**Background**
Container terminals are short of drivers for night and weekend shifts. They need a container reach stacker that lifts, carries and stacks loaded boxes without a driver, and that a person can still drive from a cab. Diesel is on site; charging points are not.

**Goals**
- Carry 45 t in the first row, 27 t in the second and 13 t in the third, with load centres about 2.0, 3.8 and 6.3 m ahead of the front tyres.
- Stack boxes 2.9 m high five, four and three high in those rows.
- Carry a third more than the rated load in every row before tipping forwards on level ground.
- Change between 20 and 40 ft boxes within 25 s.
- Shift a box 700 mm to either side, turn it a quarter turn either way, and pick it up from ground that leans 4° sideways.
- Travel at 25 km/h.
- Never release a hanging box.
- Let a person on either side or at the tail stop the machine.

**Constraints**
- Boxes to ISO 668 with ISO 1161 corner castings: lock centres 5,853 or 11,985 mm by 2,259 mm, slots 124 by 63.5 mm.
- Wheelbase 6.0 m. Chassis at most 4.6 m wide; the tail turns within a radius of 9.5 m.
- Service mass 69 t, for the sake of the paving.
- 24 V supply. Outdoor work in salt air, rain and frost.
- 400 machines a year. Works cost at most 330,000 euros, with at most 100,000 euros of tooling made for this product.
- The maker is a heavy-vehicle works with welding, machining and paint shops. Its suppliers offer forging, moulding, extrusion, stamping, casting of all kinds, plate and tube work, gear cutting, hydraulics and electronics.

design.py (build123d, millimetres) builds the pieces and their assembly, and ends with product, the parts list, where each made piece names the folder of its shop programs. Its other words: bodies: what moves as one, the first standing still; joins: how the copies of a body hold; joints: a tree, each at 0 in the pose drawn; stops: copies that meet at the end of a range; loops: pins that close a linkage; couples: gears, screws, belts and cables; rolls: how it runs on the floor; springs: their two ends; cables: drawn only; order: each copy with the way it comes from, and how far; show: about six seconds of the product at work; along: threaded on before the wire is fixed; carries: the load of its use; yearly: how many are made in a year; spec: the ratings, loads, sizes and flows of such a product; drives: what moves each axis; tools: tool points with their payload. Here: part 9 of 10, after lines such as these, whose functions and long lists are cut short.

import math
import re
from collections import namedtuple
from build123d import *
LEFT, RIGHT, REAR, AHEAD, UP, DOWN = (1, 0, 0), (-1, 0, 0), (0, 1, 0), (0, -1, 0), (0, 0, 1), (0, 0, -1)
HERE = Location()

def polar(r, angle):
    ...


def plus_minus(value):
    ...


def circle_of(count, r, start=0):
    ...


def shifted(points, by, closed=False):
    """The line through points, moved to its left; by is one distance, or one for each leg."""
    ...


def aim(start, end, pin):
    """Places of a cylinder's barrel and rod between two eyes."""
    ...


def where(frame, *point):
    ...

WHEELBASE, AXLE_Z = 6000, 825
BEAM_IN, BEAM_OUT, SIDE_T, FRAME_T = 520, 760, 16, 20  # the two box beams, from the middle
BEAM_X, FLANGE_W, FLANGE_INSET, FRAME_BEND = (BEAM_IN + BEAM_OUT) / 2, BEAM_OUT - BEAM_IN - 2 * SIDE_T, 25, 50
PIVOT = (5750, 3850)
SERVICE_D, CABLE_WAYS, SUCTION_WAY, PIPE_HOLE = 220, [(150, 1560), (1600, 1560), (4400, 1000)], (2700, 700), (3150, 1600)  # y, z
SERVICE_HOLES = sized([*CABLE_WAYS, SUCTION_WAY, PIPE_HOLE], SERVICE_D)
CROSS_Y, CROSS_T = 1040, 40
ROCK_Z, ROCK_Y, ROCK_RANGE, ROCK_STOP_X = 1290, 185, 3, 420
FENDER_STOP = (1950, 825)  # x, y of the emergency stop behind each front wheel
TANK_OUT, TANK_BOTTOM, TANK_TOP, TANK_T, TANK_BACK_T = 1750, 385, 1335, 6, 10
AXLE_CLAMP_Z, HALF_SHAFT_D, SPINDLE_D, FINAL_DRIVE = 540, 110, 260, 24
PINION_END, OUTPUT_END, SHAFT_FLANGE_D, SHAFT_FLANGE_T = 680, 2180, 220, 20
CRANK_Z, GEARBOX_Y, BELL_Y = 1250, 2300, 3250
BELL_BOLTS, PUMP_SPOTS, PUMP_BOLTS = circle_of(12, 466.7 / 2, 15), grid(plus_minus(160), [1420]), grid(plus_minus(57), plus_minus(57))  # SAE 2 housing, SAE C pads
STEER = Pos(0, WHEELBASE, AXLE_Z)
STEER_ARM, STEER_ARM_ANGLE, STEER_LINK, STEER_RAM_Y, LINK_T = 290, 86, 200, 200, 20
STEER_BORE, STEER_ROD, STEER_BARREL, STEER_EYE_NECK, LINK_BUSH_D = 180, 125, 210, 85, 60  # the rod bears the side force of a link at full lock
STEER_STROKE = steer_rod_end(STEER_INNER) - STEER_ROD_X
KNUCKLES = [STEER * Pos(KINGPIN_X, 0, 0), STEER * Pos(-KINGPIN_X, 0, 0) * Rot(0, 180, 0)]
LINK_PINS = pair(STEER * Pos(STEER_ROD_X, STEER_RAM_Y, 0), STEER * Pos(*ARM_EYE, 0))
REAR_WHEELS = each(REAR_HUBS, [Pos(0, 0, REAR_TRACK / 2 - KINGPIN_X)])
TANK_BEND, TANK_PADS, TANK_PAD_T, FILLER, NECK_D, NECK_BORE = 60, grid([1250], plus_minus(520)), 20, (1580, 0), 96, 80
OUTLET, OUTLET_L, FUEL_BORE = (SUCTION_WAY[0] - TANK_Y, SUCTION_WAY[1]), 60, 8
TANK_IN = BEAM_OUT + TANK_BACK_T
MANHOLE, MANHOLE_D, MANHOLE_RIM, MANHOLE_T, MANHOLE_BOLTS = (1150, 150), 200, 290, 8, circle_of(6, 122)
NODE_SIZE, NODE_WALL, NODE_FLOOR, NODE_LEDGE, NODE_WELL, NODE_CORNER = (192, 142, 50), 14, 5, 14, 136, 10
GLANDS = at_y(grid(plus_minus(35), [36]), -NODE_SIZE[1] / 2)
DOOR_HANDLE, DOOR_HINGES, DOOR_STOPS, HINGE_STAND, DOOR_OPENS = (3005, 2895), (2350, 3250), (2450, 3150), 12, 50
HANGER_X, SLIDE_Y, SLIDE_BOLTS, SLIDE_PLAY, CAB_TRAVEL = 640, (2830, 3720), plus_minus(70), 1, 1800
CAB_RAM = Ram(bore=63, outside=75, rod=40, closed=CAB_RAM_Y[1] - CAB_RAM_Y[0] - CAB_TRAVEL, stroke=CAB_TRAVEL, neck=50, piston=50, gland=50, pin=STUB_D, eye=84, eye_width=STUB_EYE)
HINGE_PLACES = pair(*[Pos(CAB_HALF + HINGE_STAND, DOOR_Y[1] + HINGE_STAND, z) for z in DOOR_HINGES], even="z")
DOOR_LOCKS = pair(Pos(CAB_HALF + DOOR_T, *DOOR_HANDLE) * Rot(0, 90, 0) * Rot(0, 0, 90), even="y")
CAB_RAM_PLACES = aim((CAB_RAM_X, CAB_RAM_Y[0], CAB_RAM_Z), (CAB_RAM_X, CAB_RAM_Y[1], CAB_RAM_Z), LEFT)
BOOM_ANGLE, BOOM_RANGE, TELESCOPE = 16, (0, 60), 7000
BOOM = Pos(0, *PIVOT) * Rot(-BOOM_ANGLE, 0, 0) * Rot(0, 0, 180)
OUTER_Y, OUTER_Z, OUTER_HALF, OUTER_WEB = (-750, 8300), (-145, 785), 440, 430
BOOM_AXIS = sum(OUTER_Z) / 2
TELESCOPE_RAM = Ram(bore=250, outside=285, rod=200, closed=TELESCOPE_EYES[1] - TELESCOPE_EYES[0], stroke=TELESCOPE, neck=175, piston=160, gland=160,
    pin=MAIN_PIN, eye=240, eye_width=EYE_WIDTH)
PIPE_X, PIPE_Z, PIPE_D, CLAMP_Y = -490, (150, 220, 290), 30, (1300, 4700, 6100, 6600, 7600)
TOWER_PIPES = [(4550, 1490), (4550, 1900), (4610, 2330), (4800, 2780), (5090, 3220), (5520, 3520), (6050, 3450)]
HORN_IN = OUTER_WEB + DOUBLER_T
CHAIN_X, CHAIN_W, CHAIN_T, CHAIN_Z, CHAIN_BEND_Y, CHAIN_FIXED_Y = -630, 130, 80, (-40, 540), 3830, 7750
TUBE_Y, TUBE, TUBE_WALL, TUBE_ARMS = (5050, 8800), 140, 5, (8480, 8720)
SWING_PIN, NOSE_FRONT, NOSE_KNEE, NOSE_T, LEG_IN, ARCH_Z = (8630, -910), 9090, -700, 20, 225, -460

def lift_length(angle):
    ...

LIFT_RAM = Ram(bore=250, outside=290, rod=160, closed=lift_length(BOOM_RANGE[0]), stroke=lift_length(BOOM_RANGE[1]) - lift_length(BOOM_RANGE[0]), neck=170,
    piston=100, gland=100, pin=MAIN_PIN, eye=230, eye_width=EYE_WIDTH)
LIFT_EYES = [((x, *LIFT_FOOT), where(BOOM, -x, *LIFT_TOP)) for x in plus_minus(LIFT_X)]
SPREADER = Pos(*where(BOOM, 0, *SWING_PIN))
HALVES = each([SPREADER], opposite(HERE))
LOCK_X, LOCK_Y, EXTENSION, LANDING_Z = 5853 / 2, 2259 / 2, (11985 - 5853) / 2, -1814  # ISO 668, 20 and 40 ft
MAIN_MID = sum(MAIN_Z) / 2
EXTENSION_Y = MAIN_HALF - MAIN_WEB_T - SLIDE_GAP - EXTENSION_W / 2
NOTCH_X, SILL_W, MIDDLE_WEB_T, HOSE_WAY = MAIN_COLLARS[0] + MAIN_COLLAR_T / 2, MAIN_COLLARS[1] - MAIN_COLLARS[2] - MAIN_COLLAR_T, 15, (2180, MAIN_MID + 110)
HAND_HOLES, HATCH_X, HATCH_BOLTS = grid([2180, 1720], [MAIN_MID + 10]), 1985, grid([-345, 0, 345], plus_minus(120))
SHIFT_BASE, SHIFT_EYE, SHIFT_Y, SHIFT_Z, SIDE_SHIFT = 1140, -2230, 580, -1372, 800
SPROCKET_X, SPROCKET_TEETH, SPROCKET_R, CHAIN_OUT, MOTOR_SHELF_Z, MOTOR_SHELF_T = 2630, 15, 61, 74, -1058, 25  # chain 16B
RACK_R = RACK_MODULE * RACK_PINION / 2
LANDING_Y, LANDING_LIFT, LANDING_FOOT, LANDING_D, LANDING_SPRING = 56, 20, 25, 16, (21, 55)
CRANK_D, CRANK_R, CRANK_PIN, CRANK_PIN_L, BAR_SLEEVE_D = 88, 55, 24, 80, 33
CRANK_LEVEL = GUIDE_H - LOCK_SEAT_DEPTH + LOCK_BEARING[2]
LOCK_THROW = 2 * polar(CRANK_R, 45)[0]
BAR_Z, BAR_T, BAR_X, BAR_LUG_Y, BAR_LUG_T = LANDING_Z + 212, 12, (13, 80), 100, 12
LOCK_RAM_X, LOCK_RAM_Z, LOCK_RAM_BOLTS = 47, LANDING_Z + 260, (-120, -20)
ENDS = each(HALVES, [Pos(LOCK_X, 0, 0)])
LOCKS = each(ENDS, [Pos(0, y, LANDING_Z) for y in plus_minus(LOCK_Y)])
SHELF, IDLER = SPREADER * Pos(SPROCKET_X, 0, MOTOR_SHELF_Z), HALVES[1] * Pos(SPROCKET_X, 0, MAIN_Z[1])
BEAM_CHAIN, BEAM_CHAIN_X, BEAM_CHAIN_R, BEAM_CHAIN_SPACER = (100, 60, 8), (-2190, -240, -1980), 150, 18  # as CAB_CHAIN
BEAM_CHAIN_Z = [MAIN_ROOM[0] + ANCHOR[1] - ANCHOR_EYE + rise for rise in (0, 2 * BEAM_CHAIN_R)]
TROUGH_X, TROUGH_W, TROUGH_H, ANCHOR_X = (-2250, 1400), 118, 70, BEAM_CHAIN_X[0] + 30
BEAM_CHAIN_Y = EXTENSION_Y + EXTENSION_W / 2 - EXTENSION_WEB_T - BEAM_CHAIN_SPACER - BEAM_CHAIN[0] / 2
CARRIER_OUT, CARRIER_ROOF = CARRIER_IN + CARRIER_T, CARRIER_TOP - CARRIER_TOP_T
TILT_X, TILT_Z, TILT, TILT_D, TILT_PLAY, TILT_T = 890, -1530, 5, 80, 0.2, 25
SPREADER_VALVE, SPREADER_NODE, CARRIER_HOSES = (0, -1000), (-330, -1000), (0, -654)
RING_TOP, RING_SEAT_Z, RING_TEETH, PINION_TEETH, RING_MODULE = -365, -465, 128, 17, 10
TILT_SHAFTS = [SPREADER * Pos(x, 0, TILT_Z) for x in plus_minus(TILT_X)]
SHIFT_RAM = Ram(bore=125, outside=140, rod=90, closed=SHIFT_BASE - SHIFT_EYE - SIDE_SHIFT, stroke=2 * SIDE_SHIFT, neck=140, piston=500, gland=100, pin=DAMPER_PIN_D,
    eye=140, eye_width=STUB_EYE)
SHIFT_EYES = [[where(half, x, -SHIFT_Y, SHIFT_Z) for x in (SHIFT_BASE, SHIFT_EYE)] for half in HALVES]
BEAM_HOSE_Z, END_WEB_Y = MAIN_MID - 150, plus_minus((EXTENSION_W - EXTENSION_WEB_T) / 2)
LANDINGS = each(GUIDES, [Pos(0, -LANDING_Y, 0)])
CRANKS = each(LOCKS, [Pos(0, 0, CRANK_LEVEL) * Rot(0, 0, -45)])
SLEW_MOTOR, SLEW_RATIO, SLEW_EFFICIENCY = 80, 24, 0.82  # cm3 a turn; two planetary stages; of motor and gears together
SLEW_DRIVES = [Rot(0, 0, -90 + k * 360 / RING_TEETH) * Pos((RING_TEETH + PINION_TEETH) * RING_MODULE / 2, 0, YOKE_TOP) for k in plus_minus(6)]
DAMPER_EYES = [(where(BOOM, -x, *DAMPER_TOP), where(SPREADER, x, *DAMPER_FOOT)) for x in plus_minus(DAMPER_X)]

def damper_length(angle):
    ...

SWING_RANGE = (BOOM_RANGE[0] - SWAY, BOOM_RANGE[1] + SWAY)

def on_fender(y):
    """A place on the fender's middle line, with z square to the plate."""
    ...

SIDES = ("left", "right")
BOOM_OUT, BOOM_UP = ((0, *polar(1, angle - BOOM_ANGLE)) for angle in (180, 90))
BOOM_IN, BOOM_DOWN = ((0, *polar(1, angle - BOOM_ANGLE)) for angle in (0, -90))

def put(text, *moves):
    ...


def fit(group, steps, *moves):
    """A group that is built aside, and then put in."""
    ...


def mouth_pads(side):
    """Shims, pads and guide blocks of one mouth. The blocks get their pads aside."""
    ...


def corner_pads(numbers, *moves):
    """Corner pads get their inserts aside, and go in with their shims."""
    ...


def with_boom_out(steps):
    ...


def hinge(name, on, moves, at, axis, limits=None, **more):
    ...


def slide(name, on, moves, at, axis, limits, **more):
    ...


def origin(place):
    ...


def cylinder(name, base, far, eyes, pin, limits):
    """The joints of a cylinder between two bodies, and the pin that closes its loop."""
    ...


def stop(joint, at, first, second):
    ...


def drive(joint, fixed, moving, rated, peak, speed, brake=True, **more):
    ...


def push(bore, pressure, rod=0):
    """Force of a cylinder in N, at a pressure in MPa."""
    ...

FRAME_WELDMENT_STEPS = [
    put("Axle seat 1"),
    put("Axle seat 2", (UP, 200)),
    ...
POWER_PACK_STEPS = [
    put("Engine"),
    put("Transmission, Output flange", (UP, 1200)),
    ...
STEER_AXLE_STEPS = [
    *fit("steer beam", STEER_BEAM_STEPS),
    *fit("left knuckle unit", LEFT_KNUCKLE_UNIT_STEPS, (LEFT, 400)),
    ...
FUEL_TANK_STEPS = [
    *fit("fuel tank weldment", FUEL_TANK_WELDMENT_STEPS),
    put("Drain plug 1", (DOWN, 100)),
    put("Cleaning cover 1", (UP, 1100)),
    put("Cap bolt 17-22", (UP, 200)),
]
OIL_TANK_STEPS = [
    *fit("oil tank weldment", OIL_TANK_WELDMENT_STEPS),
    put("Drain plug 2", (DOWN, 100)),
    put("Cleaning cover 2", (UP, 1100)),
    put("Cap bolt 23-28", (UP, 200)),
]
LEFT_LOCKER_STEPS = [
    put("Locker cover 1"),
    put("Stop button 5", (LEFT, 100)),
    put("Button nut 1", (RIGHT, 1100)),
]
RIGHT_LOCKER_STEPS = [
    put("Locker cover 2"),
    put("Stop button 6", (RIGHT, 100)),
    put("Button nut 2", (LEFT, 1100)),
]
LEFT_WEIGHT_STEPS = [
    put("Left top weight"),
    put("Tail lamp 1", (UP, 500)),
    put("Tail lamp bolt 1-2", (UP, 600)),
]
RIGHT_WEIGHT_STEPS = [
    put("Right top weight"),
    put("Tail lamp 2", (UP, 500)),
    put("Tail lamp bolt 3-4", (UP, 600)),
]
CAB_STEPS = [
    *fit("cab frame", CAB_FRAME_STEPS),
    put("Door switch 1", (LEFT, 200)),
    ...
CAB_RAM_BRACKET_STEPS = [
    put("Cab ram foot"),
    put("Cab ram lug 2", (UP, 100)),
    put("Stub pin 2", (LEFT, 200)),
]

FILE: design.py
OUTER_BOOM_WELDMENT_STEPS = [
    put("Outer flange 1"),
    put("Outer web 1-2", (BOOM_UP, 3600)),
    put("Boom tail plate", (BOOM_UP, 1100)),
    put("Dark pin lug 5-6", (BOOM_UP, 2200)),
    put("Outer flange 2", (BOOM_UP, 2700)),
    put("Mouth collar 1-2", (BOOM_OUT, 700)),
    put("Roof doubler", (BOOM_UP, 2000)),
    put("Wing bottom 1-2", (BOOM_IN, 4500)),
    put("Wing front 1", (RIGHT, 600)),
    put("Wing front 2", (LEFT, 600)),
    put("Wing rear 1", (RIGHT, 600)),
    put("Wing rear 2", (LEFT, 600)),
    put("Wing top 1", (RIGHT, 600)),
    put("Wing top 2", (LEFT, 600)),
    put("Wing lug 1", (RIGHT, 100)),
    put("Wing lug 2", (LEFT, 100)),
    put("Wing cap 1-2", (BOOM_UP, 2200)),
    put("Wing cheek 1-2", (RIGHT, 300)),
    put("Wing cheek 3-4", (LEFT, 300)),
    put("Wing outer lug 1-2", (BOOM_OUT, 6000)),
    put("Wing rib 1-4", (BOOM_UP, 2200)),
    put("Horn doubler 1-2", (BOOM_IN, 2200)),
    put("Horn floor 1-2", (BOOM_UP, 3200)),
    put("Horn rear 1-2", (BOOM_UP, 2100)),
    put("Horn cover 1-2", (BOOM_UP, 3200)),
    put("Horn front 1-2", (UP, 2800)),
    put("Pivot ear 1-2", (BOOM_IN, 1400)),
    put("Eye sleeve 1", (LEFT, 700)),
    put("Eye sleeve 2", (RIGHT, 700)),
    put("Tray arm 1-3", (BOOM_DOWN, 2500)),
    put("Chain tray", (BOOM_UP, 2300)),
    put("Lamp bar", (BOOM_IN, 8200)),
    put("Pipe clamp 1-5", (LEFT, 900)),
]
INNER_BOOM_WELDMENT_STEPS = [
    put("Inner flange 1"),
    put("Inner web 1-2", (BOOM_UP, 3400)),
    put("Wire tab", (BOOM_IN, 800)),
    put("Bulkhead", (BOOM_UP, 1100)),
    put("Dark pin lug 7-8", (BOOM_UP, 1000)),
    put("Inner flange 2", (BOOM_UP, 2700)),
    put("Nose cheek 1-2", (BOOM_UP, 2000)),
    put("Nose back", (BOOM_UP, 1700)),
    put("Nose leg 1-2", (BOOM_UP, 2000)),
    put("Nose diaphragm 1", (BOOM_UP, 1500)),
    put("Nose diaphragm 2", (BOOM_UP, 1500)),
    put("Nose face", (BOOM_UP, 1500)),
    put("Nose top", (BOOM_UP, 300)),
    put("Leg flange 1-2", (AHEAD, 300)),
    put("Eye sleeve 3", (LEFT, 300)),
    put("Eye sleeve 4", (RIGHT, 300)),
    put("Nose ear 1-2", (BOOM_UP, 600)),
    put("Damper pin 1", (LEFT, 100)),
    put("Damper pin 2", (RIGHT, 100)),
    put("Tube arm 1-2", (BOOM_UP, 600)),
    put("Carrier tube", (BOOM_UP, 1500)),
    put("Chain anchor 3-4", (BOOM_UP, 1500)),
    put("Pipe clamp 6", (BOOM_UP, 700)),
]
TELESCOPE_CYLINDER_STEPS = [
    put("Telescope barrel, Telescope rod"),
    put("Side shim 5-6", (BOOM_UP, 600)),
    put("Side shim 7-8", (BOOM_OUT, 800)),
    put("Boom pad 5-6", (BOOM_UP, 600)),
    put("Boom pad 7-8", (BOOM_OUT, 800)),
    put("Pad bolt 17-18", (BOOM_DOWN, 60), (LEFT, 500)),
    put("Pad bolt 19-20", (LEFT, 60), (UP, 500)),
    put("Pad bolt 21-22", (BOOM_UP, 60), (LEFT, 500)),
    put("Pad bolt 23-24", (RIGHT, 60), (UP, 500)),
]
INNER_BOOM_STEPS = [
    *fit("inner boom weldment", INNER_BOOM_WELDMENT_STEPS),
    put("Carrier grommet 2", (BOOM_DOWN, 1000)),
    put("Eye bush 5", (LEFT, 600)),
    put("Eye bush 6", (RIGHT, 400)),
    *corner_pads((1, 2, 3, 4), (BOOM_IN, 800)),
    put("Pad bolt 33-38", (BOOM_UP, 60), (BOOM_IN, 700)),
    put("Pad bolt 39-44", (BOOM_DOWN, 60), (BOOM_IN, 700)),
    put("Side shim 1-4", (BOOM_IN, 700)),
    put("Boom pad 1-4", (BOOM_IN, 700)),
    put("Pad bolt 9-12", (LEFT, 60), (REAR, 600)),
    put("Pad bolt 13-16", (RIGHT, 60), (REAR, 600)),
    *fit("telescope cylinder", TELESCOPE_CYLINDER_STEPS, (BOOM_IN, 8300)),
    put("Main pin 3", (LEFT, 1000)),
    put("Grease nipple 3", (LEFT, 600)),
    put("Keeper 3", (BOOM_UP, 155), (BOOM_IN, 8300)),
    put("Keeper bolt 5-6", (LEFT, 700)),
    put("Signal lamp 1-3", (BOOM_IN, 8800)),
]
BOOM_STEPS = [
    *fit("outer boom weldment", OUTER_BOOM_WELDMENT_STEPS),
    put("Eye bush 3", (LEFT, 700)),
    put("Eye bush 4", (RIGHT, 700)),
    put("Draw-wire sensor", (BOOM_OUT, 9200)),
    put("Sensor bolt 25-26", (BOOM_OUT, 9200)),
    *fit("inner boom", INNER_BOOM_STEPS, (BOOM_OUT, 9300)),
    put("Main pin 4", (LEFT, 1400)),
    put("Grease nipple 4", (LEFT, 1100)),
    *with_boom_out([put("Keeper 4", (BOOM_UP, 342), (BOOM_IN, 400))]),
    put("Keeper bolt 7", (LEFT, 120), (REAR, 500)),
    put("Keeper bolt 8", (LEFT, 70), (BOOM_OUT, 60), (LEFT, 1100)),
    *with_boom_out(corner_pads((5, 6), (BOOM_OUT, 560), (BOOM_DOWN, 2000))),
    *with_boom_out(corner_pads((7, 8), (BOOM_OUT, 560), (BOOM_UP, 2000))),
    *with_boom_out([put(f"{piece} 9-10", (BOOM_OUT, 560), (RIGHT, 50), (BOOM_UP, 2000)) for piece in ("Side shim", "Boom pad")]),
    *with_boom_out([put(f"{piece} 11-12", (BOOM_OUT, 560), (LEFT, 50), (BOOM_UP, 2000)) for piece in ("Side shim", "Boom pad")]),
    put("Pad bolt 45-50", (BOOM_DOWN, 2700)),
    put("Pad bolt 51-56", (BOOM_UP, 500)),
    put("Pad bolt 25-28", (RIGHT, 900)),
    put("Pad bolt 29-30", (LEFT, 900)),
    put("Pad bolt 31-32", (LEFT, 70), (BOOM_UP, 600)),
    put("Drag chain", (BOOM_UP, 120), (LEFT, 700)),
    put("Chain bolt 1-2", (BOOM_DOWN, 2600)),
    put("Inclinometer 1", (RIGHT, 900)),
    put("Inclinometer 2", (LEFT, 900)),
    put("Sensor bolt 13-14", (RIGHT, 900)),
    put("Sensor bolt 15-16", (LEFT, 900)),
    put("Work lamp 10-11", (BOOM_OUT, 30), (LEFT, 1400)),
    put("Work lamp 12", ((-0.7592, -0.59289, -0.26851), 700)),
    put("Work lamp 13", ((0.7592, -0.59289, -0.26851), 700)),
    put("Beacon", (BOOM_UP, 400)),
]
CARRIER_WELDMENT_STEPS = [
    put("Carrier top"),
    put("Ring seat", (UP, 100)),
    put("Carrier front wall", (LEFT, 2000)),
    put("Carrier rear wall", (LEFT, 2200)),
    put("Tilt stop 1", (LEFT, 400)),
    put("Tilt stop 2", (RIGHT, 400)),
    put("Carrier rib 1", (LEFT, 400)),
    put("Carrier rib 2-3", (RIGHT, 400)),
    put("Carrier rib 4", (LEFT, 400)),
    put("Carrier brow 1", (AHEAD, 300)),
    put("Carrier brow 2", (REAR, 300)),
    put("Middle rib", (AHEAD, 300)),
    put("Tilt seat 1", (AHEAD, 300)),
    put("Tilt seat 2", (REAR, 300)),
    put("Tilt boss 1", (AHEAD, 300)),
    put("Tilt boss 2", (REAR, 300)),
    put("Lamp tab 2-5", (UP, 200)),
]
MAIN_BEAM_ROOF_STEPS = [
    put("Main top"),
    put("Guide strip 3-4", (LEFT, 5300)),
]
MAIN_BEAM_WELDMENT_STEPS = [
    put("Main bottom"),
    put("Guide strip 1-2", (UP, 200)),
    put("Middle web", (UP, 200)),
    put("Chain rail 1-2", (UP, 400)),
    put("Shelf leg", (UP, 700)),
    put("Mouth diaphragm 1-2", (UP, 700)),
    put("Chain anchor 5-8", (UP, 700)),
    put("Chain trough 1-2", (UP, 700)),
    put("Motor shelf", (UP, 400)),
    *fit("front web", [put("Main front web"), put("Web doubler 2", (REAR, 100))], (UP, 700)),
    *fit("rear web", [put("Main rear web"), put("Web doubler 1", (AHEAD, 100))], (UP, 700)),
    *fit("main beam roof", MAIN_BEAM_ROOF_STEPS, (UP, 200)),
    put("Beam doubler 1-2", (UP, 200)),
    put("Main collar 1", (LEFT, 400)),
    put("Main collar 2-3", (RIGHT, 400)),
    put("Shift post 1-2", (UP, 800)),
    put("Post gusset 1-4", (UP, 700)),
    put("Mouth sill 1", (LEFT, 300)),
    put("Mouth sill 2", (REAR, 1100)),
    put("Mouth sill 3-4", (DOWN, 200)),
]
MAIN_BEAM_STEPS = [
    *fit("main beam weldment", MAIN_BEAM_WELDMENT_STEPS),
    put("Trough glide 1", (DOWN, 10), (LEFT, 1500)),
    put("Trough glide 2", (DOWN, 10), (RIGHT, 1500)),
    put("Extension stop 1-2", (DOWN, 200)),
    put("Foot bolt 51-54", (DOWN, 200)),
    put("Inclinometer 3", (UP, 200)),
    put("Sensor bolt 17-18", (UP, 200)),
]
CRADLE_WELDMENT_STEPS = [
    put("Cradle side 1"),
    put("Cradle side 2", (UP, 300)),
    put("Cradle bridge 1-2", (UP, 200)),
    put("Bridge doubler 1-2", (UP, 200)),
    put("Bridge rib 1", (LEFT, 300)),
    put("Bridge rib 2-3", (RIGHT, 2100)),
    put("Bridge rib 4", (DOWN, 200)),
    put("Shift lug 1-2", (UP, 400)),
    put("Cradle post 1-2", (UP, 200)),
    put("Tilt boss 3", (AHEAD, 300)),
    put("Tilt boss 4", (REAR, 300)),
]
CRADLE_STEPS = [
    *fit("cradle weldment", CRADLE_WELDMENT_STEPS),
    put("Tilt bush 3", (AHEAD, 300)),
    put("Tilt bush 4", (REAR, 300)),
    put("Cradle pad 1-4", (UP, 300)),
    put("Cradle bolt 1-8", (DOWN, 300)),
]
LEFT_BEAM_WELDMENT_STEPS = [
    put("Extension flange 1"),
    put("Extension web 1-2", (UP, 600)),
    put("Extension flange 3", (UP, 100)),
    put("Extension rack 1", (UP, 500)),
    put("Stop dog 1-2", (DOWN, 200)),
    put("Inner end plate 1", (UP, 1100)),
    put("Lock guide 1-2", (UP, 1100)),
    put("End beam floor 1", (UP, 1000)),
    put("End web 1-2", (UP, 1000)),
    put("End shelf 1", (UP, 1000)),
    put("Gable flange 1", (UP, 600)),
    put("Outer end plate 1", (UP, 1100)),
    put("Gable cap 1", (UP, 1100)),
    put("Corner facing 1-2", (UP, 1100)),
    put("End rib 1", (DOWN, 300)),
    put("Lifting eye 1-2", (UP, 1000)),
    put("Sensor tab 5", (UP, 800)),
]
LEFT_LOCK_BAR_STEPS = [
    put("Lock bar 1"),
    put("Bar lug 1", (UP, 100)),
]
LEFT_BEAM_STEPS = [
    *fit("left beam weldment", LEFT_BEAM_WELDMENT_STEPS),
    put("Beam shim 1", (DOWN, 200)),
    put("Beam pad 1", (DOWN, 200)),
    put("Beam shim 2, Edge shim 1-2", (RIGHT, 400)),
    put("Beam pad 2", (RIGHT, 400)),
    put("Edge pad 1-2", (RIGHT, 400)),
    put("Edge screw 1-4", (AHEAD, 200)),
    put("Tail pad bolt 1-2", (UP, 75), (RIGHT, 300)),
    put("Tail pad bolt 3-4", (DOWN, 75), (RIGHT, 300)),
    put("Beam chain 1", (RIGHT, 2100)),
    put("Cover bolt 15-16", (REAR, 1200)),
    put("Cab grommet 2", (RIGHT, 100)),
    put("Lock seat 1, Lock ball 1", (UP, 1000)),
    put("Lock seat 2, Lock ball 2", (UP, 1000)),
    put("Landing spring 1-2", (DOWN, 200)),
    put("Landing pin 1-2", (DOWN, 300)),
    put("Landing collar 1-2", (UP, 1000)),
    put("Collar bolt 1-2", (UP, 1000)),
    put("Nose ring 1-2", (DOWN, 200)),
    put("Guide nose 1-2", (DOWN, 200)),
    put("Twistlock 1-2", (DOWN, 400)),
    put("Lock crank 1-2", (UP, 1000)),
    put("Lock washer 1-2", (UP, 1000)),
    put("Lock nut 1-2", (UP, 1000)),
    put("Bar sleeve 1-2", (UP, 1000)),
    *fit("left lock bar", LEFT_LOCK_BAR_STEPS, (UP, 20), (REAR, 2500)),
    put("Crank pin 1-2", (UP, 1000)),
    put("Lock barrel 1, Lock rod 1", (LEFT, 300)),
    put("Lock bolt 1-2", (RIGHT, 5000)),
    put("Lock bolt 5", (REAR, 1200)),
    put("Landing switch 1-2", (RIGHT, 5100)),
    put("Switch nut 1-2", (RIGHT, 5300)),
    put("Corner cover 1-2", (UP, 1100)),
    put("Cap bolt 9-12", (UP, 700)),
    put("Camera 1", (DOWN, 500)),
    put("Sensor bolt 21-22", (DOWN, 500)),
]
RIGHT_BEAM_WELDMENT_STEPS = [
    put("Extension flange 2"),
    put("Extension web 3-4", (UP, 600)),
    put("Extension flange 4", (UP, 100)),
    put("Extension rack 2", (UP, 500)),
    put("Stop dog 3-4", (DOWN, 200)),
    put("Inner end plate 2", (UP, 1100)),
    put("Lock guide 3-4", (UP, 1100)),
    put("End beam floor 2", (UP, 1000)),
    put("End web 3-4", (UP, 1000)),
    put("End shelf 2", (UP, 1000)),
    put("Gable flange 2", (UP, 600)),
    put("Outer end plate 2", (UP, 1100)),
    put("Gable cap 2", (UP, 1100)),
    put("Corner facing 3-4", (UP, 1100)),
    put("End rib 2", (DOWN, 300)),
    put("Lifting eye 3-4", (UP, 1000)),
    put("Sensor tab 6", (UP, 800)),
]
RIGHT_LOCK_BAR_STEPS = [
    put("Lock bar 2"),
    put("Bar lug 2", (UP, 100)),
]
RIGHT_BEAM_STEPS = [
    *fit("right beam weldment", RIGHT_BEAM_WELDMENT_STEPS),
    put("Beam shim 3", (DOWN, 200)),
    put("Beam pad 3", (DOWN, 200)),
    put("Beam shim 4, Edge shim 3-4", (LEFT, 400)),
    put("Beam pad 4", (LEFT, 400)),
    put("Edge pad 3-4", (LEFT, 400)),
    put("Edge screw 5-8", (REAR, 200)),
    put("Tail pad bolt 5-6", (UP, 75), (LEFT, 300)),
    put("Tail pad bolt 7-8", (DOWN, 75), (LEFT, 300)),
    put("Beam chain 2", (LEFT, 2100)),
    put("Cover bolt 17-18", (AHEAD, 1200)),
    put("Cab grommet 3", (LEFT, 100)),
    put("Lock seat 3, Lock ball 3", (UP, 1000)),
    put("Lock seat 4, Lock ball 4", (UP, 1000)),
    put("Landing spring 3-4", (DOWN, 200)),
    put("Landing pin 3-4", (DOWN, 300)),
    put("Landing collar 3-4", (UP, 1000)),
    put("Collar bolt 3-4", (UP, 1000)),
    put("Nose ring 3-4", (DOWN, 200)),
    put("Guide nose 3-4", (DOWN, 200)),
    put("Twistlock 3-4", (DOWN, 400)),
    put("Lock crank 3-4", (UP, 1000)),
    put("Lock washer 3-4", (UP, 1000)),
    put("Lock nut 3-4", (UP, 1000)),
    put("Bar sleeve 3-4", (UP, 1000)),
    *fit("right lock bar", RIGHT_LOCK_BAR_STEPS, (UP, 20), (REAR, 2400)),
    put("Crank pin 3-4", (UP, 1000)),
    put("Lock barrel 2, Lock rod 2", (RIGHT, 300)),
    put("Lock bolt 3-4", (LEFT, 5000)),
    put("Lock bolt 6", (AHEAD, 1200)),
    put("Landing switch 3-4", (LEFT, 5100)),
    put("Switch nut 3-4", (LEFT, 5300)),
    put("Corner cover 3-4", (UP, 1100)),
    put("Cap bolt 13-16", (UP, 700)),
    put("Camera 2", (DOWN, 500)),
    put("Sensor bolt 23-24", (DOWN, 500)),
]
YOKE_WELDMENT_STEPS = [
    put("Yoke plate"),
    put("Yoke seat", (DOWN, 100)),
    put("Yoke lug 1-4", (UP, 600)),
    put("Yoke horn 1-2", (UP, 600)),
    put("Damper pin 3", (LEFT, 400)),
    put("Damper pin 4", (RIGHT, 400)),
]
SPREADER_STEPS = [
    *fit("carrier weldment", CARRIER_WELDMENT_STEPS),
    put("Tilt bush 1", (AHEAD, 300)),
    put("Tilt bush 2", (REAR, 300)),
    put("Slide shim 1-2 7-8", (LEFT, 600)),
    put("Slide shim 3-6", (RIGHT, 600)),
    put("Slide pad 1-2 7-8", (LEFT, 600)),
    put("Slide pad 3-6", (RIGHT, 600)),
    put("Pad cover 1-4", (AHEAD, 300)),
    put("Pad cover 5-8", (REAR, 300)),
    put("Long slide bolt 1-8", (AHEAD, 400)),
    put("Long slide bolt 9-16", (REAR, 400)),
    put("Carrier grommet", (REAR, 100)),
    *fit("main beam", MAIN_BEAM_STEPS, (DOWN, 1000)),
    *fit("cradle", CRADLE_STEPS, (DOWN, 400)),
    put("Tilt shaft 1-2", (REAR, 1200)),
    put("Tilt rail 1", (REAR, 300)),
    put("Tilt rail 2", (AHEAD, 300)),
    put("Shaft washer 1", (REAR, 300)),
    put("Shaft washer 2", (AHEAD, 300)),
    put("Shaft washer 3", (REAR, 300)),
    put("Shaft washer 4", (AHEAD, 300)),
    put("Tilt bolt 1 3", (REAR, 300)),
    put("Tilt bolt 2 4", (AHEAD, 300)),
    put("Shift barrel 1, Shift rod 1", (AHEAD, 200)),
    put("Shift barrel 2, Shift rod 2", (REAR, 200)),
    put("End washer 7-10", (UP, 1100)),
    put("Washer bolt 7 9", (AHEAD, 200)),
    put("Washer bolt 8 10", (REAR, 200)),
    put("Spreader valve", (REAR, 300)),
    put("Foot bolt 37-40", (REAR, 300)),
    put("Inclinometer 4", (REAR, 300)),
    put("Sensor bolt 19-20", (REAR, 300)),
    put("Node housing 4", (REAR, 300)),
    put("Bonded seal 7-8", (REAR, 300)),
    put("Node bolt 7-8", (REAR, 300)),
    put("Node board 4", (REAR, 300)),
    put("Board screw 13-16", (REAR, 300)),
    put("Cable gland 7-8", (UP, 30), (REAR, 300)),
    put("Node gasket 4", (REAR, 100)),
    put("Node lid 4", (REAR, 100)),
    put("Lid screw 25-32", (REAR, 300)),
    put("Work lamp 14 16", (AHEAD, 30), (UP, 200)),
    put("Work lamp 15 17", (AHEAD, 300)),
    *fit("left beam", LEFT_BEAM_STEPS, (LEFT, 4900)),
    *fit("right beam", RIGHT_BEAM_STEPS, (RIGHT, 4900)),
    # The side pads of the tails go in by a hand hole and by the hatch.
    put("Slide shim 9", (RIGHT, 290), (REAR, 600)),
    put("Slide pad 9", (RIGHT, 290), (REAR, 600)),
    put("Slide bolt 1-2", (AHEAD, 50), (RIGHT, 290), (REAR, 600)),
    put("Slide shim 10", (AHEAD, 600)),
    put("Slide pad 10", (AHEAD, 600)),
    put("Slide bolt 3-4", (REAR, 50), (LEFT, 290), (AHEAD, 600)),
    put("Hatch", (UP, 600)),
    put("Cover bolt 9-14", (AHEAD, 300)),
    put("Extension stop 3-4", (DOWN, 600)),
    put("Foot bolt 55-58", (DOWN, 600)),
    *mouth_pads(0),
    *mouth_pads(1),
    put("Guide bolt 1-3 7-9", (DOWN, 600)),
    put("Guide bolt 4-6 10-12", (UP, 600)),
    put("Sill bolt 1-4", (DOWN, 600)),
    put("Roof bolt 1-4", (UP, 600)),
    put("Slide bolt 5-6", (REAR, 1000)),
    put("Slide bolt 7-8", (AHEAD, 1000)),
    put("Extension motor, Drive sprocket", (UP, 900)),
    put("Foot bolt 41-44", (UP, 30), (AHEAD, 1300)),
    put("Idler housing, Idler sprocket", (UP, 900)),
    put("Foot bolt 45-48", (UP, 500)),
    {"put": ["Extension chain-1"], "in_place": "threaded"},
    put("Motor guard", (UP, 500)),
    put("Foot bolt 49-50", (LEFT, 600)),
    put("Outer race, Inner race", (UP, 200)),
    put("Ring bolt 1-48", (UP, 300)),
    *fit("yoke weldment", YOKE_WELDMENT_STEPS, (UP, 100)),
    put("Yoke bolt 1-40", (UP, 700)),
    put("Slew drive 1, Slew pinion 1, Slew rotor 1", (UP, 700)),
    put("Slew drive 2, Slew pinion 2, Slew rotor 2", (UP, 700)),
    put("Valve bolt 5-16", (UP, 600)),
]
MACHINE_STEPS = [
    *fit("frame weldment", FRAME_WELDMENT_STEPS),
    put("Eye bush 1-2", (REAR, 180), (LEFT, 2200)),
    put("Frame grommet 1-4", (RIGHT, 100)),
    put("Frame grommet 5-11", (LEFT, 100)),
    put("Frame grommet 12", (RIGHT, 100)),
    put("Frame grommet 13", (RIGHT, 100)),
    put("Frame grommet 14", (RIGHT, 100)),
    put("Fender grommet 1-2", ((0, -0.07254, 0.99737), 100)),
    put("Drive axle, Drive hub 1-2, Axle pinion", (DOWN, 900)),
    put("Axle bolt 1-8", (DOWN, 800)),
    put("Propeller shaft", (UP, 120), (BOOM_IN, 2600)),
    put("Shaft bolt 1-2", (REAR, 50), (LEFT, 2200)),
    put("Shaft bolt 3-4", (REAR, 50), (RIGHT, 2200)),
    put("Shaft bolt 5-8", (REAR, 50), (UP, 3300)),
    put("Cooler", (AHEAD, 210), (UP, 3300)),
    put("Cooler bolt 1-4", (DOWN, 600)),
    put("Engine mount 1-4", (UP, 3200)),
    put("Mount bolt 1-4", (DOWN, 800)),
    *fit("power pack", POWER_PACK_STEPS, (UP, 3500)),
    put("Mount bolt 5-8", (UP, 3100)),
    {"put": ["Fan boot-1"], "in_place": "wound"},
    put("Shaft bolt 9", (AHEAD, 50), (LEFT, 30), (DOWN, 600)),
    put("Shaft bolt 10-11", (AHEAD, 50), (UP, 3300)),
    put("Shaft bolt 12", (AHEAD, 50), (RIGHT, 30), (DOWN, 600)),
    put("Shaft bolt 13-16", (AHEAD, 50), (DOWN, 600)),
    put("Main valve", (UP, 2900)),
    put("Valve bolt 1-4", (REAR, 60), (UP, 2800)),
    put("Accumulator 1-2", (UP, 3100)),
    put("Foot bolt 1 3 5 7", (AHEAD, 30), (UP, 2900)),
    put("Foot bolt 2 4 6 8", (AHEAD, 30), (DOWN, 800)),
    *fit("steer axle", STEER_AXLE_STEPS, (LEFT, 3700)),
    put("Main pin 1", (REAR, 340), (LEFT, 2200)),
    put("Main pin 2", (AHEAD, 340), (LEFT, 2200)),
    put("Grease nipple 1", (REAR, 30), (LEFT, 2200)),

    put("Grease nipple 2", (AHEAD, 30), (LEFT, 2200)),
    put("Keeper 1-2", (LEFT, 2300)),
    put("Keeper bolt 1-2", (REAR, 60), (LEFT, 2200)),
    put("Keeper bolt 3-4", (AHEAD, 60), (LEFT, 2200)),
    put("Front tyre 1, Front rim 1", (LEFT, 1200)),
    put("Front tyre 2, Front rim 2", (LEFT, 700)),
    put("Front tyre 3, Front rim 3", (RIGHT, 1200)),
    put("Front tyre 4, Front rim 4", (RIGHT, 700)),
    put("Front wheel bolt 1-18", (LEFT, 700)),
    put("Front wheel bolt 19-36", (RIGHT, 700)),
    put("Rear tyre 1, Rear rim 1", (LEFT, 1100)),
    put("Rear tyre 2, Rear rim 2", (RIGHT, 1100)),
    put("Rear wheel bolt 1-18", (LEFT, 800)),
    put("Rear wheel bolt 19-36", (RIGHT, 800)),
    put("Side weight 1", (LEFT, 1300)),
    put("Side weight 2", (RIGHT, 1300)),
    put("Side weight bolt 1 3", (AHEAD, 500), (LEFT, 1300)),
    put("Side weight bolt 2 4", (AHEAD, 250), (LEFT, 1300)),
    put("Side weight bolt 5-8", (AHEAD, 250), (UP, 3500)),
    *fit("fuel tank", FUEL_TANK_STEPS, (LEFT, 1500)),
    *fit("oil tank", OIL_TANK_STEPS, (RIGHT, 1500)),
    put("Tank bolt 1-4", (LEFT, 1400)),
    put("Tank bolt 5-8", (RIGHT, 40), (UP, 2800)),
    put("Filler cap", (UP, 100)),
    put("Oil breather", (UP, 100)),
    put("Urea tank", (LEFT, 1100)),
    put("Air cleaner", (LEFT, 1100)),
    put("Silencer", (UP, 2800)),
    put("Return filter", (UP, 3100)),
    put("Foot bolt 9-16", (UP, 30), (LEFT, 1100)),
    put("Foot bolt 17 19", (UP, 30), (LEFT, 250), (UP, 2800)),
    put("Foot bolt 18 20", (UP, 30), (RIGHT, 1100)),
    put("Foot bolt 21-24", (UP, 2800)),
    put("Battery 1-2", (UP, 120), (LEFT, 1200)),
    put("Autonomy computer", (UP, 3600)),
    put("Power box", (UP, 3600)),
    put("Locker bolt 1-8", (DOWN, 600)),
    *fit("left locker cover", LEFT_LOCKER_STEPS, (LEFT, 1400)),
    *fit("right locker cover", RIGHT_LOCKER_STEPS, (RIGHT, 1400)),
    put("Cover bolt 1-2", (LEFT, 500)),
    put("Cover bolt 3 7-8", (UP, 2800)),
    put("Cover bolt 4", (UP, 30), (LEFT, 1400)),
    put("Cover bolt 5-6", (RIGHT, 500)),
    put("Node housing 1-2", (UP, 3000)),
    put("Bonded seal 1-2", (AHEAD, 60), (UP, 3000)),
    put("Bonded seal 3-4", (REAR, 30), (BOOM_UP, 2600)),
    put("Node bolt 1-2", (AHEAD, 60), (UP, 3000)),
    put("Node bolt 3-4", (REAR, 60), (UP, 2500)),
    put("Node board 1", (AHEAD, 60), (UP, 3000)),
    put("Node board 2", (REAR, 60), (UP, 2500)),
    put("Board screw 1 3", (AHEAD, 20), (BOOM_DOWN, 1400)),
    put("Board screw 2 4", (AHEAD, 60), (UP, 3000)),
    put("Board screw 5 7", (REAR, 60), (UP, 2400)),
    put("Board screw 6 8", (REAR, 20), (BOOM_UP, 2600)),
    put("Cable gland 1-2", (DOWN, 120), (REAR, 250), (BOOM_UP, 3300)),
    put("Cable gland 3-4", (DOWN, 1700)),
    put("Node gasket 1", (AHEAD, 100)),
    put("Node gasket 2", (REAR, 100)),
    put("Node lid 1", (AHEAD, 100)),
    put("Node lid 2", (REAR, 100)),
    put("Lid screw 1-8", (AHEAD, 30), (UP, 3000)),
    put("Lid screw 9-16", (REAR, 30), (UP, 2500)),
    put("Travel alarm", (REAR, 30), (UP, 2500)),
    put("Deck cover 1-2", (UP, 2300)),
    put("Engine cover", (UP, 2300)),
    put("Grommet 1-3", (UP, 100)),
    put("Locker bolt 9-20", (UP, 2400)),
    put("Cab chain", (UP, 2400)),
    put("Chain bolt 3-4", (UP, 2400)),
    put("Deck weight 1", (UP, 500), (REAR, 1600)),
    put("Deck weight 2", (UP, 500), (REAR, 1600)),
    put("Deck weight 3", (BOOM_UP, 2100)),
    put("Deck weight bolt 1-2", (UP, 2400)),
    put("Tail weight 1", (UP, 3500)),
    put("Tail weight 2", (UP, 3500)),
    put("Tail weight bolt 1-4", (REAR, 500)),
    *fit("left weight", LEFT_WEIGHT_STEPS, (LEFT, 1400)),
    *fit("right weight", RIGHT_WEIGHT_STEPS, (RIGHT, 1400)),
    put("Top weight bolt 1 3-4 6", (DOWN, 2000)),
    put("Top weight bolt 2 5", (DOWN, 100), (LEFT, 3000)),
    put("Work lamp 1-6", (AHEAD, 600)),
    put("Work lamp 7-8", (REAR, 200)),
    put("Indicator 1-2", (AHEAD, 600)),
    put("Marker lamp 1-2", (AHEAD, 600)),
    put("Reflector 1-3", (LEFT, 400)),
    put("Reflector 4-6", (RIGHT, 400)),
    put("Fender mat 1-4", (UP, 2400)),
    put("Lidar 1-4", (UP, 2300)),
    put("Sensor bolt 1-8", (UP, 2400)),
    put("Lidar 5-6", (DOWN, 1900)),
    put("Sensor bolt 9-12", (DOWN, 1900)),
    put("Stop button 1-2", (tuple(on_fender(FENDER_STOP[1]).z_axis.direction), 100)),
    put("Stop button 3-4", (REAR, 200)),
    *fit("cab", CAB_STEPS, (AHEAD, 4900)),
    *fit("cab ram bracket", CAB_RAM_BRACKET_STEPS, (UP, 2300)),
    put("Bracket bolt 1-4", (UP, 2400)),
    put("Cab barrel, Cab rod", (RIGHT, 80), (AHEAD, 4700)),
    put("End washer 5", (UP, 2300)),
    put("End washer 6", (RIGHT, 20), (AHEAD, 4700)),
    put("Washer bolt 5", (RIGHT, 50), (UP, 2200)),
    put("Washer bolt 6", (RIGHT, 50), (AHEAD, 4700)),
    put("Lift barrel 1, Lift rod 1", (UP, 3000)),
    put("Lift barrel 2, Lift rod 2", (UP, 3900)),
    put("Main pin 5", (LEFT, 1300)),
    put("Main pin 6", (RIGHT, 1300)),
    put("Grease nipple 5", (LEFT, 1000)),
    put("Grease nipple 6", (RIGHT, 1000)),
    put("Keeper 5", (REAR, 120), (LEFT, 1000)),
    put("Keeper 6", (REAR, 120), (RIGHT, 1000)),
    put("Keeper bolt 9-10", (LEFT, 1000)),
    put("Keeper bolt 11-12", (RIGHT, 1000)),
    *fit("boom", BOOM_STEPS, (UP, 1600)),
    put("Main pin 7", (LEFT, 1700)),
    put("Main pin 8", (RIGHT, 1700)),
    put("Grease nipple 7", (LEFT, 1400)),
    put("Grease nipple 8", (RIGHT, 1400)),
    put("Keeper 7-8", (REAR, 1900)),
    put("Keeper bolt 13-14", (LEFT, 1400)),
    put("Keeper bolt 15-16", (RIGHT, 1400)),
    put("Main pin 9", (RIGHT, 1300)),
    put("Main pin 10", (LEFT, 1300)),
    put("Grease nipple 9", (RIGHT, 1000)),
    put("Grease nipple 10", (LEFT, 1000)),
    put("Keeper 9-10", (BOOM_OUT, 6800)),
    put("Keeper bolt 17-18", (RIGHT, 1000)),
    put("Keeper bolt 19-20", (LEFT, 1000)),
    *fit("spreader", SPREADER_STEPS, (AHEAD, 1700)),
    put("Main pin 11", (LEFT, 3000)),
    put("Main pin 12", (RIGHT, 3000)),
    put("Grease nipple 11", (LEFT, 2700)),
    put("Grease nipple 12", (RIGHT, 2700)),
    put("Keeper 11-12", (AHEAD, 1400)),
    put("Keeper bolt 21-22", (LEFT, 2700)),
    put("Keeper bolt 23-24", (RIGHT, 2700)),
    put("Damper barrel 1, Damper rod 1", (LEFT, 2700)),
    put("Damper barrel 2, Damper rod 2", (RIGHT, 2700)),
    put("End washer 11-14", (UP, 2000)),
    put("Washer bolt 11 13", (LEFT, 2700)),
    put("Washer bolt 12 14", (RIGHT, 2700)),
]

LIFT_LIMITS = [angle - BOOM_ANGLE for angle in BOOM_RANGE]
LIFT_ARM = min(lift_length(a + 0.5) - lift_length(a - 0.5) for a in BOOM_RANGE) / math.radians(1) / 1000  # the shortest, in m
CYLINDERS = [
    cylinder("cab", "frame", "cab", [origin(place) for place in CAB_RAM_PLACES], LEFT, (-CAB_TRAVEL, 0)),
    *[cylinder(f"{side} lift", "frame", "outer boom", eyes, LEFT, [lift_length(a) - lift_length(BOOM_ANGLE) for a in BOOM_RANGE])
        for side, eyes in zip(SIDES, LIFT_EYES)],
    *[cylinder(f"{side} damper", "inner boom", "yoke", eyes, LEFT, [damper_length(a) - damper_length(BOOM_ANGLE) for a in SWING_RANGE[::-1]])
        for side, eyes in zip(SIDES, DAMPER_EYES)],
    *[cylinder(f"{side} shift", "cradle", "main beam", eyes, REAR, (-SIDE_SHIFT, SIDE_SHIFT)) for side, eyes in zip(("front", "rear"), SHIFT_EYES)],
]
RACK_FEED = math.radians(RACK_R)  # mm a degree
LANDED = [{f"landing {k}": LANDING_LIFT for k in ks} for ks in ((1, 2), (3, 4))]

JOINTS = [
    *[hinge(f"{side} drive", "frame", f"front {side} wheel", (0, 0, AXLE_Z), LEFT) for side in SIDES],
    hinge("propeller shaft", "frame", "propeller shaft", (0, PINION_END, AXLE_Z), REAR),
    hinge("rock", "frame", "steer axle", (0, WHEELBASE, ROCK_Z), REAR, (-ROCK_RANGE, ROCK_RANGE), holds_by="load"),
    slide("steer", "steer axle", "steering rod", where(STEER, 0, STEER_RAM_Y, 0), LEFT, (-STEER_STROKE, STEER_STROKE)),
    *[hinge(f"{side} link", "steering rod", f"{side} link", origin(pin), UP) for side, pin in zip(SIDES, LINK_PINS[::2])],
    *[hinge(f"{side} kingpin", "steer axle", f"{side} knuckle", origin(place), UP) for side, place in zip(SIDES, KNUCKLES)],
    *[hinge(f"{side} rear wheel", f"{side} knuckle", f"rear {side} wheel", origin(place), LEFT) for side, place in zip(SIDES, REAR_WHEELS)],
    slide("cab", "frame", "cab", origin(CAB_RAM_PLACES[1]), AHEAD, (0, CAB_TRAVEL)),
    *[hinge(f"{side} door", "cab", f"{side} door", origin(place), way, (0, DOOR_OPENS), after={f"{side} handle": 90},
        holds_by=[f"Door hinge-{k}", f"Door knuckle-{k}"]) for side, place, way, k in zip(SIDES, HINGE_PLACES[::2], (UP, DOWN), (1, 3))],
    *[hinge(f"{side} handle", f"{side} door", f"{side} handle", origin(place), LEFT, (0, 90), holds_by=[f"Door lock-{k}", f"Door handle-{k}"])
        for side, place, k in zip(SIDES, DOOR_LOCKS, (1, 2))],
    hinge("lift", "frame", "outer boom", (0, *PIVOT), RIGHT, LIFT_LIMITS),
    slide("telescope", "outer boom", "inner boom", where(BOOM, 0, 0, BOOM_AXIS), BOOM_OUT, (0, TELESCOPE)),
    hinge("swing", "inner boom", "yoke", origin(SPREADER), LEFT, [angle - BOOM_ANGLE for angle in SWING_RANGE], holds_by="load"),  # hangs plumb by its weight
    hinge("rotation", "yoke", "carrier", origin(SPREADER), UP, (-105, 195)),
    *[hinge(f"{side} pinion", "yoke", f"{side} pinion", origin(SPREADER * place), UP) for side, place in zip(SIDES, SLEW_DRIVES)],
    *[hinge(f"{side} slew rotor", "yoke", f"{side} slew rotor", origin(SPREADER * place), UP) for side, place in zip(SIDES, SLEW_DRIVES)],
    hinge("tilt right", "carrier", "tilt frame", origin(TILT_SHAFTS[0]), REAR, (0, TILT)),
    hinge("tilt left", "tilt frame", "cradle", origin(TILT_SHAFTS[1]), AHEAD, (0, TILT)),
    slide("side shift", "cradle", "main beam", where(SPREADER, 0, 0, MAIN_MID), LEFT, (-SIDE_SHIFT, SIDE_SHIFT)),
    hinge("extension", "main beam", "extension sprocket", origin(SHELF), DOWN, (0, EXTENSION / RACK_FEED)),
    hinge("idler", "main beam", "idler", origin(IDLER), DOWN),
    *[slide(f"{side} extension", "main beam", f"{side} beam", where(half, 0, EXTENSION_Y, MAIN_MID), way, (0, EXTENSION))
        for side, half, way in zip(SIDES, HALVES, (LEFT, RIGHT))],
    *[slide(f"landing {k + 1}", f"{SIDES[k // 2]} beam", f"landing pin {k + 1}", origin(place), UP, (0, LANDING_LIFT)) for k, place in enumerate(LANDINGS)],
    *[slide(f"{side} locks", f"{side} beam", f"{side} lock bar", where(end, LOCK_RAM_X, 0, LOCK_RAM_Z), way, (0, LOCK_THROW), after=landed)
        for side, end, way, landed in zip(SIDES, ENDS, (REAR, AHEAD), LANDED)],
    # Of a lock's motion on its spherical seat only the turn is listed
    *[hinge(f"twistlock {k + 1}", f"{SIDES[k // 2]} beam", f"lock {k + 1}", origin(place), UP) for k, place in enumerate(LOCKS)],
    *[joint for joints, _ in CYLINDERS for joint in joints],
]

LOOPS = [
    *[{"between": [f"{side} link", f"{side} knuckle"], "at": origin(pin), "axis": list(UP)} for side, pin in zip(SIDES, LINK_PINS[1::2])],
    *[loop for _, loop in CYLINDERS],
    *[{"between": [f"{SIDES[k // 2]} lock bar", f"lock {k + 1}"], "type": "slot", "at": where(place, CRANK_R, 0, BAR_Z - LANDING_Z - CRANK_LEVEL + BAR_T / 2),
        "axis": list(UP), "along": list(LEFT)} for k, place in enumerate(CRANKS)],
]

STOPS_MET = [
    *[stop("rock", angle, "Steer beam plate-2", "Axle hanger-1") for angle in plus_minus(ROCK_RANGE)],
    *[stop(f"{side} door", DOOR_OPENS, f"Door-{k + 1}", f"Door stop-{2 * k + 1}") for k, side in enumerate(SIDES)],
    stop("tilt right", 0, "Tilt shaft-2", "Carrier front wall-1"),
    stop("tilt right", TILT, "Tilt shaft-2", "Carrier front wall-1"),
    stop("tilt right", TILT, "Main top-1", "Tilt stop-2"),
    stop("tilt left", 0, "Cradle side-1", "Tilt shaft-1"),
    stop("tilt left", TILT, "Main top-1", "Tilt stop-1"),
]

COUPLES = [
    # The differential lets the front wheels part in a bend; they are coupled as in straight travel
    {"follows": "propeller shaft", "drive": "left drive", "ratio": FINAL_DRIVE, "between": ["Axle pinion-1", "Drive hub-1"], "unit": True},
    {"follows": "right drive", "drive": "propeller shaft", "ratio": 1 / FINAL_DRIVE, "between": ["Drive hub-2", "Axle pinion-1"], "unit": True},
    *[{"follows": f"{side} pinion", "drive": "rotation", "ratio": -RING_TEETH / PINION_TEETH, "between": [f"Slew pinion-{k + 1}", "Outer race-1"]}
        for k, side in enumerate(SIDES)],
    *[{"follows": f"{side} slew rotor", "drive": f"{side} pinion", "ratio": SLEW_RATIO, "between": [f"Slew rotor-{k + 1}", f"Slew pinion-{k + 1}"], "unit": True}
        for k, side in enumerate(SIDES)],
    {"follows": "idler", "drive": "extension", "between": ["Idler sprocket-1", "Drive sprocket-1"], "belt": "Extension chain-1"},
    {"follows": "left extension", "drive": "extension", "ratio": RACK_FEED, "between": ["Extension rack-1", "Drive sprocket-1"]},
    {"follows": "right extension", "drive": "idler", "ratio": RACK_FEED, "between": ["Extension rack-2", "Idler sprocket-1"]},
]

# Load chart, with the load's centre ahead of the front tyres: row one 45 t at 1965, row two 27 t at 3815, row three 13 t at 6315.
PAYLOAD = 45000
# Working and relief pressures in MPa.
BOOM_OIL, STEERING_OIL, SLEW_OIL, SHIFT_OIL, SERVICE_OIL = (23, 28), (14, 16), (16, 18.5), (16, 20), (4, 5)
DRIVES = [
    drive("left drive", "Transmission-1", "Output flange-1", 120e3, 206e3, 540),  # both wheels: 250 kN of pull, 28 km/h
    drive("steer", "Steering barrel-1", "Steering rod-1", *[push(STEER_BORE, p, STEER_ROD) for p in STEERING_OIL], 100, brake=False),
    drive("cab", "Cab barrel-1", "Cab rod-1", *[push(CAB_RAM.bore, p, CAB_RAM.rod) for p in SERVICE_OIL], 100),
    drive("lift", "Lift barrel-1", "Lift rod-1", *[2 * push(LIFT_RAM.bore, p) * LIFT_ARM for p in BOOM_OIL], 2.8),  # empty, with the rod side's oil fed back: 320 L/min
    drive("telescope", "Telescope barrel-1", "Telescope rod-1", *[push(TELESCOPE_RAM.bore, p) for p in BOOM_OIL], 180),
    drive("rotation", "Slew drive-1", "Slew rotor-1", *[2 * SLEW_MOTOR * p / math.tau * SLEW_EFFICIENCY * SLEW_RATIO * RING_TEETH / PINION_TEETH for p in SLEW_OIL], 9),
    drive("side shift", "Shift barrel-1", "Shift rod-1", *[push(SHIFT_RAM.bore, p) + push(SHIFT_RAM.bore, p, SHIFT_RAM.rod) for p in SHIFT_OIL], 100),
    drive("extension", "Extension motor-1", "Drive sprocket-1", 1400, 1600, 150),
    *[drive(f"{side} locks", f"Lock barrel-{k + 1}", f"Lock rod-{k + 1}", *[push(40, p, 22) for p in SERVICE_OIL], 60) for k, side in enumerate(SIDES)],
]

def on(body, frame, *points):
    """Corners of a line's way, given in a frame that moves with body."""
    return [(body, Vector(where(frame, *point))) for point in points]


def chassis(*points):
    return on("frame", HERE, *points)


def line(d, *legs, finish="black rubber"):
    """A hose or cable through corners, bent at four diameters where the legs leave room."""
    corners = [corner for leg in legs for corner in leg]
    steps = [b - a for (_, a), (_, b) in zip(corners, corners[1:])]
    through = [(*corners[0], steps[0])]
    for k, ((body, spot), come, go) in enumerate(zip(corners[1:], steps, steps[1:])):
        room = min(come.length * (0.48 if k else 0.9), go.length * (0.48 if k < len(steps) - 2 else 0.9))
        reach = min(room, max(d, 4 * d * math.tan(math.radians(come.get_angle(go)) / 2)))
        through += [(body, spot - come.normalized() * reach, come), (body, spot + go.normalized() * reach, go)]
    through.append((*corners[-1], steps[-1]))
    return {"d": d, "finish": finish, "through": [[body, list(spot), list(way.normalized())] for body, spot, way in through]}


def gland(body, node, k, out=70):
    """From inside a node, out through one of its glands."""
    x, y, z = GLANDS[k]
    return on(body, node, (x, y + NODE_WALL + 6, z), (x, y - out, z))


def up_the_tower(k):
    """Line k of five: along the left beam, up the tower and round the slack loop behind the pivot. The telescope's two stay inside."""
    step = (0, 40, 76, 108, 140)[k]
    x, z = BEAM_X - 72 + step, 1492 + step
    if k < 2:
        way = [(x, 4620, z - 130), (x, 5150, 2900), (x, 5720, 3560), (x, 5980, 3540), (x, 6200, 3420)]
    else:
        out, level, (hole, _, _) = BEAM_OUT - PIPE_X - OUTER_WEB, 1460 + 32 * (k - 2), SERVICE_HOLES[-1]
        (foot, _), *rise = shifted(TOWER_PIPES, PIPE_Z[k - 2] - PIPE_Z[1])
        way = [(600, 2800, level + 60), (600, hole - 70, level + 60), (out, hole + 20, level + 60), (out, 3320, level), (out, foot, level),
            *[(out, *spot) for spot in rise], (x, 6300, 3420)]
    return chassis((260, 1400, 1380 + step), (330, 1600, z), (x - 10, 1600, z), (x + 10, 1680, z), (x, 2000, z - 130), *way, (x, 6600, 3420))


def to_the_spreader(k):
    """Line k of three: along the boom, through the drag chain and its tube, over the nose and down through the slewing ring."""
    z, x, turn = PIPE_Z[k], CHAIN_X + 35 * (1 - k), 7890 + 40 * k
    bend = (CHAIN_Z[1] - CHAIN_Z[0]) / 2
    beside_pivot = [(-BESIDE_DOUBLER, y, 140 + 35 * k) for y in (-1050, 1100)]
    chain = [(x, CHAIN_BEND_Y + bend + u, sum(CHAIN_Z) / 2 + v) for u, v in circle_of(12, bend / math.cos(math.radians(15)), 15)[8:2:-1]]
    outer = on("outer boom", BOOM, *beside_pivot, (PIPE_X, 1240, z), (PIPE_X, 7680, z), (x, turn, z), (x, turn, CHAIN_Z[0]), *chain,
        (x, TUBE_Y[0] - 200, CHAIN_Z[1]))
    across, face = PIPE_Z[1] - z, NOSE_FRONT - PIPE_X - OUTER_WEB
    inner = on("inner boom", BOOM, (x, TUBE_Y[0] + 100, CHAIN_Z[1]), (x, face + 80, CHAIN_Z[1]), (-across, face + 80, CHAIN_Z[1] - 60), (-across, face, 280),
        (-across, face, -560))
    ring = on("yoke", SPREADER, (0.46 * across, -60, 60)) + on("carrier", SPREADER, (0.46 * across, 0, CARRIER_HOSES[1]),
        (0.46 * across, 620, CARRIER_HOSES[1]))
    return outer + inner + ring


def round_the_bend(bend, levels):
    """Corners (along, height) of a line in the bend of a drag chain, from its lower run to its upper one."""
    r = (levels[1] - levels[0]) / 2
    return [(bend - r + u, sum(levels) / 2 + v) for u, v in [polar(r / math.cos(math.radians(15)), angle) for angle in range(-75, 76, 30)]]


def shift_loop(way, dz):
    """A loop that hangs behind the main beam, with slack for the side shift."""
    y = 690 + dz
    return on("carrier", SPREADER, (way * 900, y, -640), (way * 1150, y, -1400)) + on("main beam", SPREADER, (way * 1850, y, -1400), (way * 2100, y, -640))


def into_the_beam(side, dz):
    """From the spreader valve, through a hand hole and the drag chain in an extension beam, to its end beam."""
    x, y, beam = HAND_HOLES[0][0], BEAM_CHAIN_Y + dz, f"{SIDES[side]} beam"
    (fixed, bend, moving), (low, high) = BEAM_CHAIN_X, BEAM_CHAIN_Z
    entry = on("carrier", SPREADER, (-100 + dz, 690 + dz, -1040)) + shift_loop(-1, dz) + on("main beam", SPREADER, (-x - 70, 560, MAIN_MID + 50 + dz))
    inside = [(-x - 70, y, MAIN_MID + 50 + dz)] if side == 0 else [(u, v, HOSE_WAY[1] + dz) for u, v in ((-x - 70, 40), (HOSE_WAY[0], 40), (HOSE_WAY[0], -y))]
    down = on("main beam", HALVES[side], (fixed - 190, y, MAIN_MID), (fixed - 190, y, low), (fixed - 10, y, low))
    chain = [(u, y, z) for u, z in round_the_bend(bend, BEAM_CHAIN_Z)]
    beside = [(moving - 110, y, high), (moving - 110, y - 115, BEAM_HOSE_Z), (TROUGH_X[1] + 100, y - 115, BEAM_HOSE_Z),
        (TROUGH_X[1] + 600, EXTENSION_Y, BEAM_HOSE_Z + dz)]
    end = [(LOCK_X, EXTENSION_Y, BEAM_HOSE_Z + dz), (LOCK_X, 0, BEAM_HOSE_Z + dz)]
    return entry + on("main beam", SPREADER, *inside) + down + on(beam, HALVES[side], *chain, *beside, *end)


def to_the_motor(dz):
    carrier = on("carrier", SPREADER, (130, SPREADER_VALVE_FACE, -1000 + dz), (130, 690 + dz, -1000 + dz))
    return carrier + shift_loop(1, dz) + on("main beam", SPREADER, (2300, 220, -690 + dz), (SPROCKET_X, 220, -690 + dz), (SPROCKET_X, 75, -690 + dz))


BESIDE_DOUBLER, SHIFT_PORT_Z, SENDER_Z = HORN_IN + 18, SHIFT_Z + SHIFT_RAM.outside / 2, TANK_TOP + TANK_PAD_T + MANHOLE_T + 40
VALVE_FACE, PUMP_END, SPREADER_VALVE_FACE = CROSS_Y + CROSS_T / 2 + 170, GEARBOX_Y - 430, CARRIER_OUT + 66
STEER_HOSE_D = 24  # over a compact two-braid hose DN16 that bends to a radius of 90
LIFT_BARRELS = [aim(*eyes, RIGHT)[0] for eyes in LIFT_EYES]
DAMPER_BARRELS = [aim(*eyes, LEFT)[0] for eyes in DAMPER_EYES]

# Oil: the tank feeds two load-sensing pumps, these the main valve. It serves both sides of the lift, telescope, steering and cab cylinders, the
# brakes with their accumulators, and by a pressure and a return line along the boom the slewing drives and the spreader valve; the return line
# also keeps the dampers filled. All oil comes back through the filter. Pilot, drain, oil-cooler and charge-air lines are left out
HOSES = [
    line(110, chassis((OUTLET_L - TANK_IN, *SUCTION_WAY), (-600, *SUCTION_WAY), (-320, *SUCTION_WAY), (-390, 2250, 700))),
    *[line(70, chassis((-390, 2250, 700), (-390, 2090 + y, 700), (-330, 2090 + y, 1080), (x, 2090 + y, 1080), (x, 2090 + y, z - 110)))
        for (x, z), y in zip(PUMP_SPOTS, (-60, 60))],
    *[line(46, chassis((x, PUMP_END, z), (x, VALVE_FACE, z))) for x, z in PUMP_SPOTS],
    line(60, chassis((-40, VALVE_FACE, 1520), (-40, 1630, 1540), (-1000, 1630, 1540), (-1000, 2200, 1420), (-900, 3400, 1420), (-900, 3795, 1470),
        (-1175, 3795, 1470))),
    *[line(38, chassis((way * 110, VALVE_FACE, 1570 - dz), (way * 110, 1548, 1575 - dz), (way * 870, 1548, 1575 - dz)),
        on(f"{side} lift barrel", barrel, (way * 200, 190, 700 - 2 * dz), (way * 70, 190, 700 - 2 * dz)))
        for side, way, barrel in zip(SIDES, (1, -1), LIFT_BARRELS) for dz in (0, 45)],
    *[line(STEER_HOSE_D, chassis((x, VALVE_FACE, 1390), (x, 1350, 1390), (400 + x / 3, 1500, 640), (400 + x / 3, 4765, 700), (x, 4765, 900), (x, 5200, 900)),
        on("steer axle", STEER, (x, -450, -320), (x, 430, -320), (4 * x, 430, 0), (4 * x, STEER_RAM_Y + STEER_BARREL / 2, 0))) for x in plus_minus(60)],
    *[line(16, chassis((way * 190, VALVE_FACE, 1570), (way * 190, 1320, 1570), (way * 420, 1320, 1620), (way * 420, 895, 1620), (way * 400, 895, 1245)))
        for way in (1, -1)],
    *[line(16, chassis((way * 20, VALVE_FACE, 1400), (way * 20, 1330, 1400), (way * 20, 1330, 990), (way * 20, 900, 990), (way * 290, 600, AXLE_Z),
        (way * 290, 165, AXLE_Z))) for way in (1, -1)],
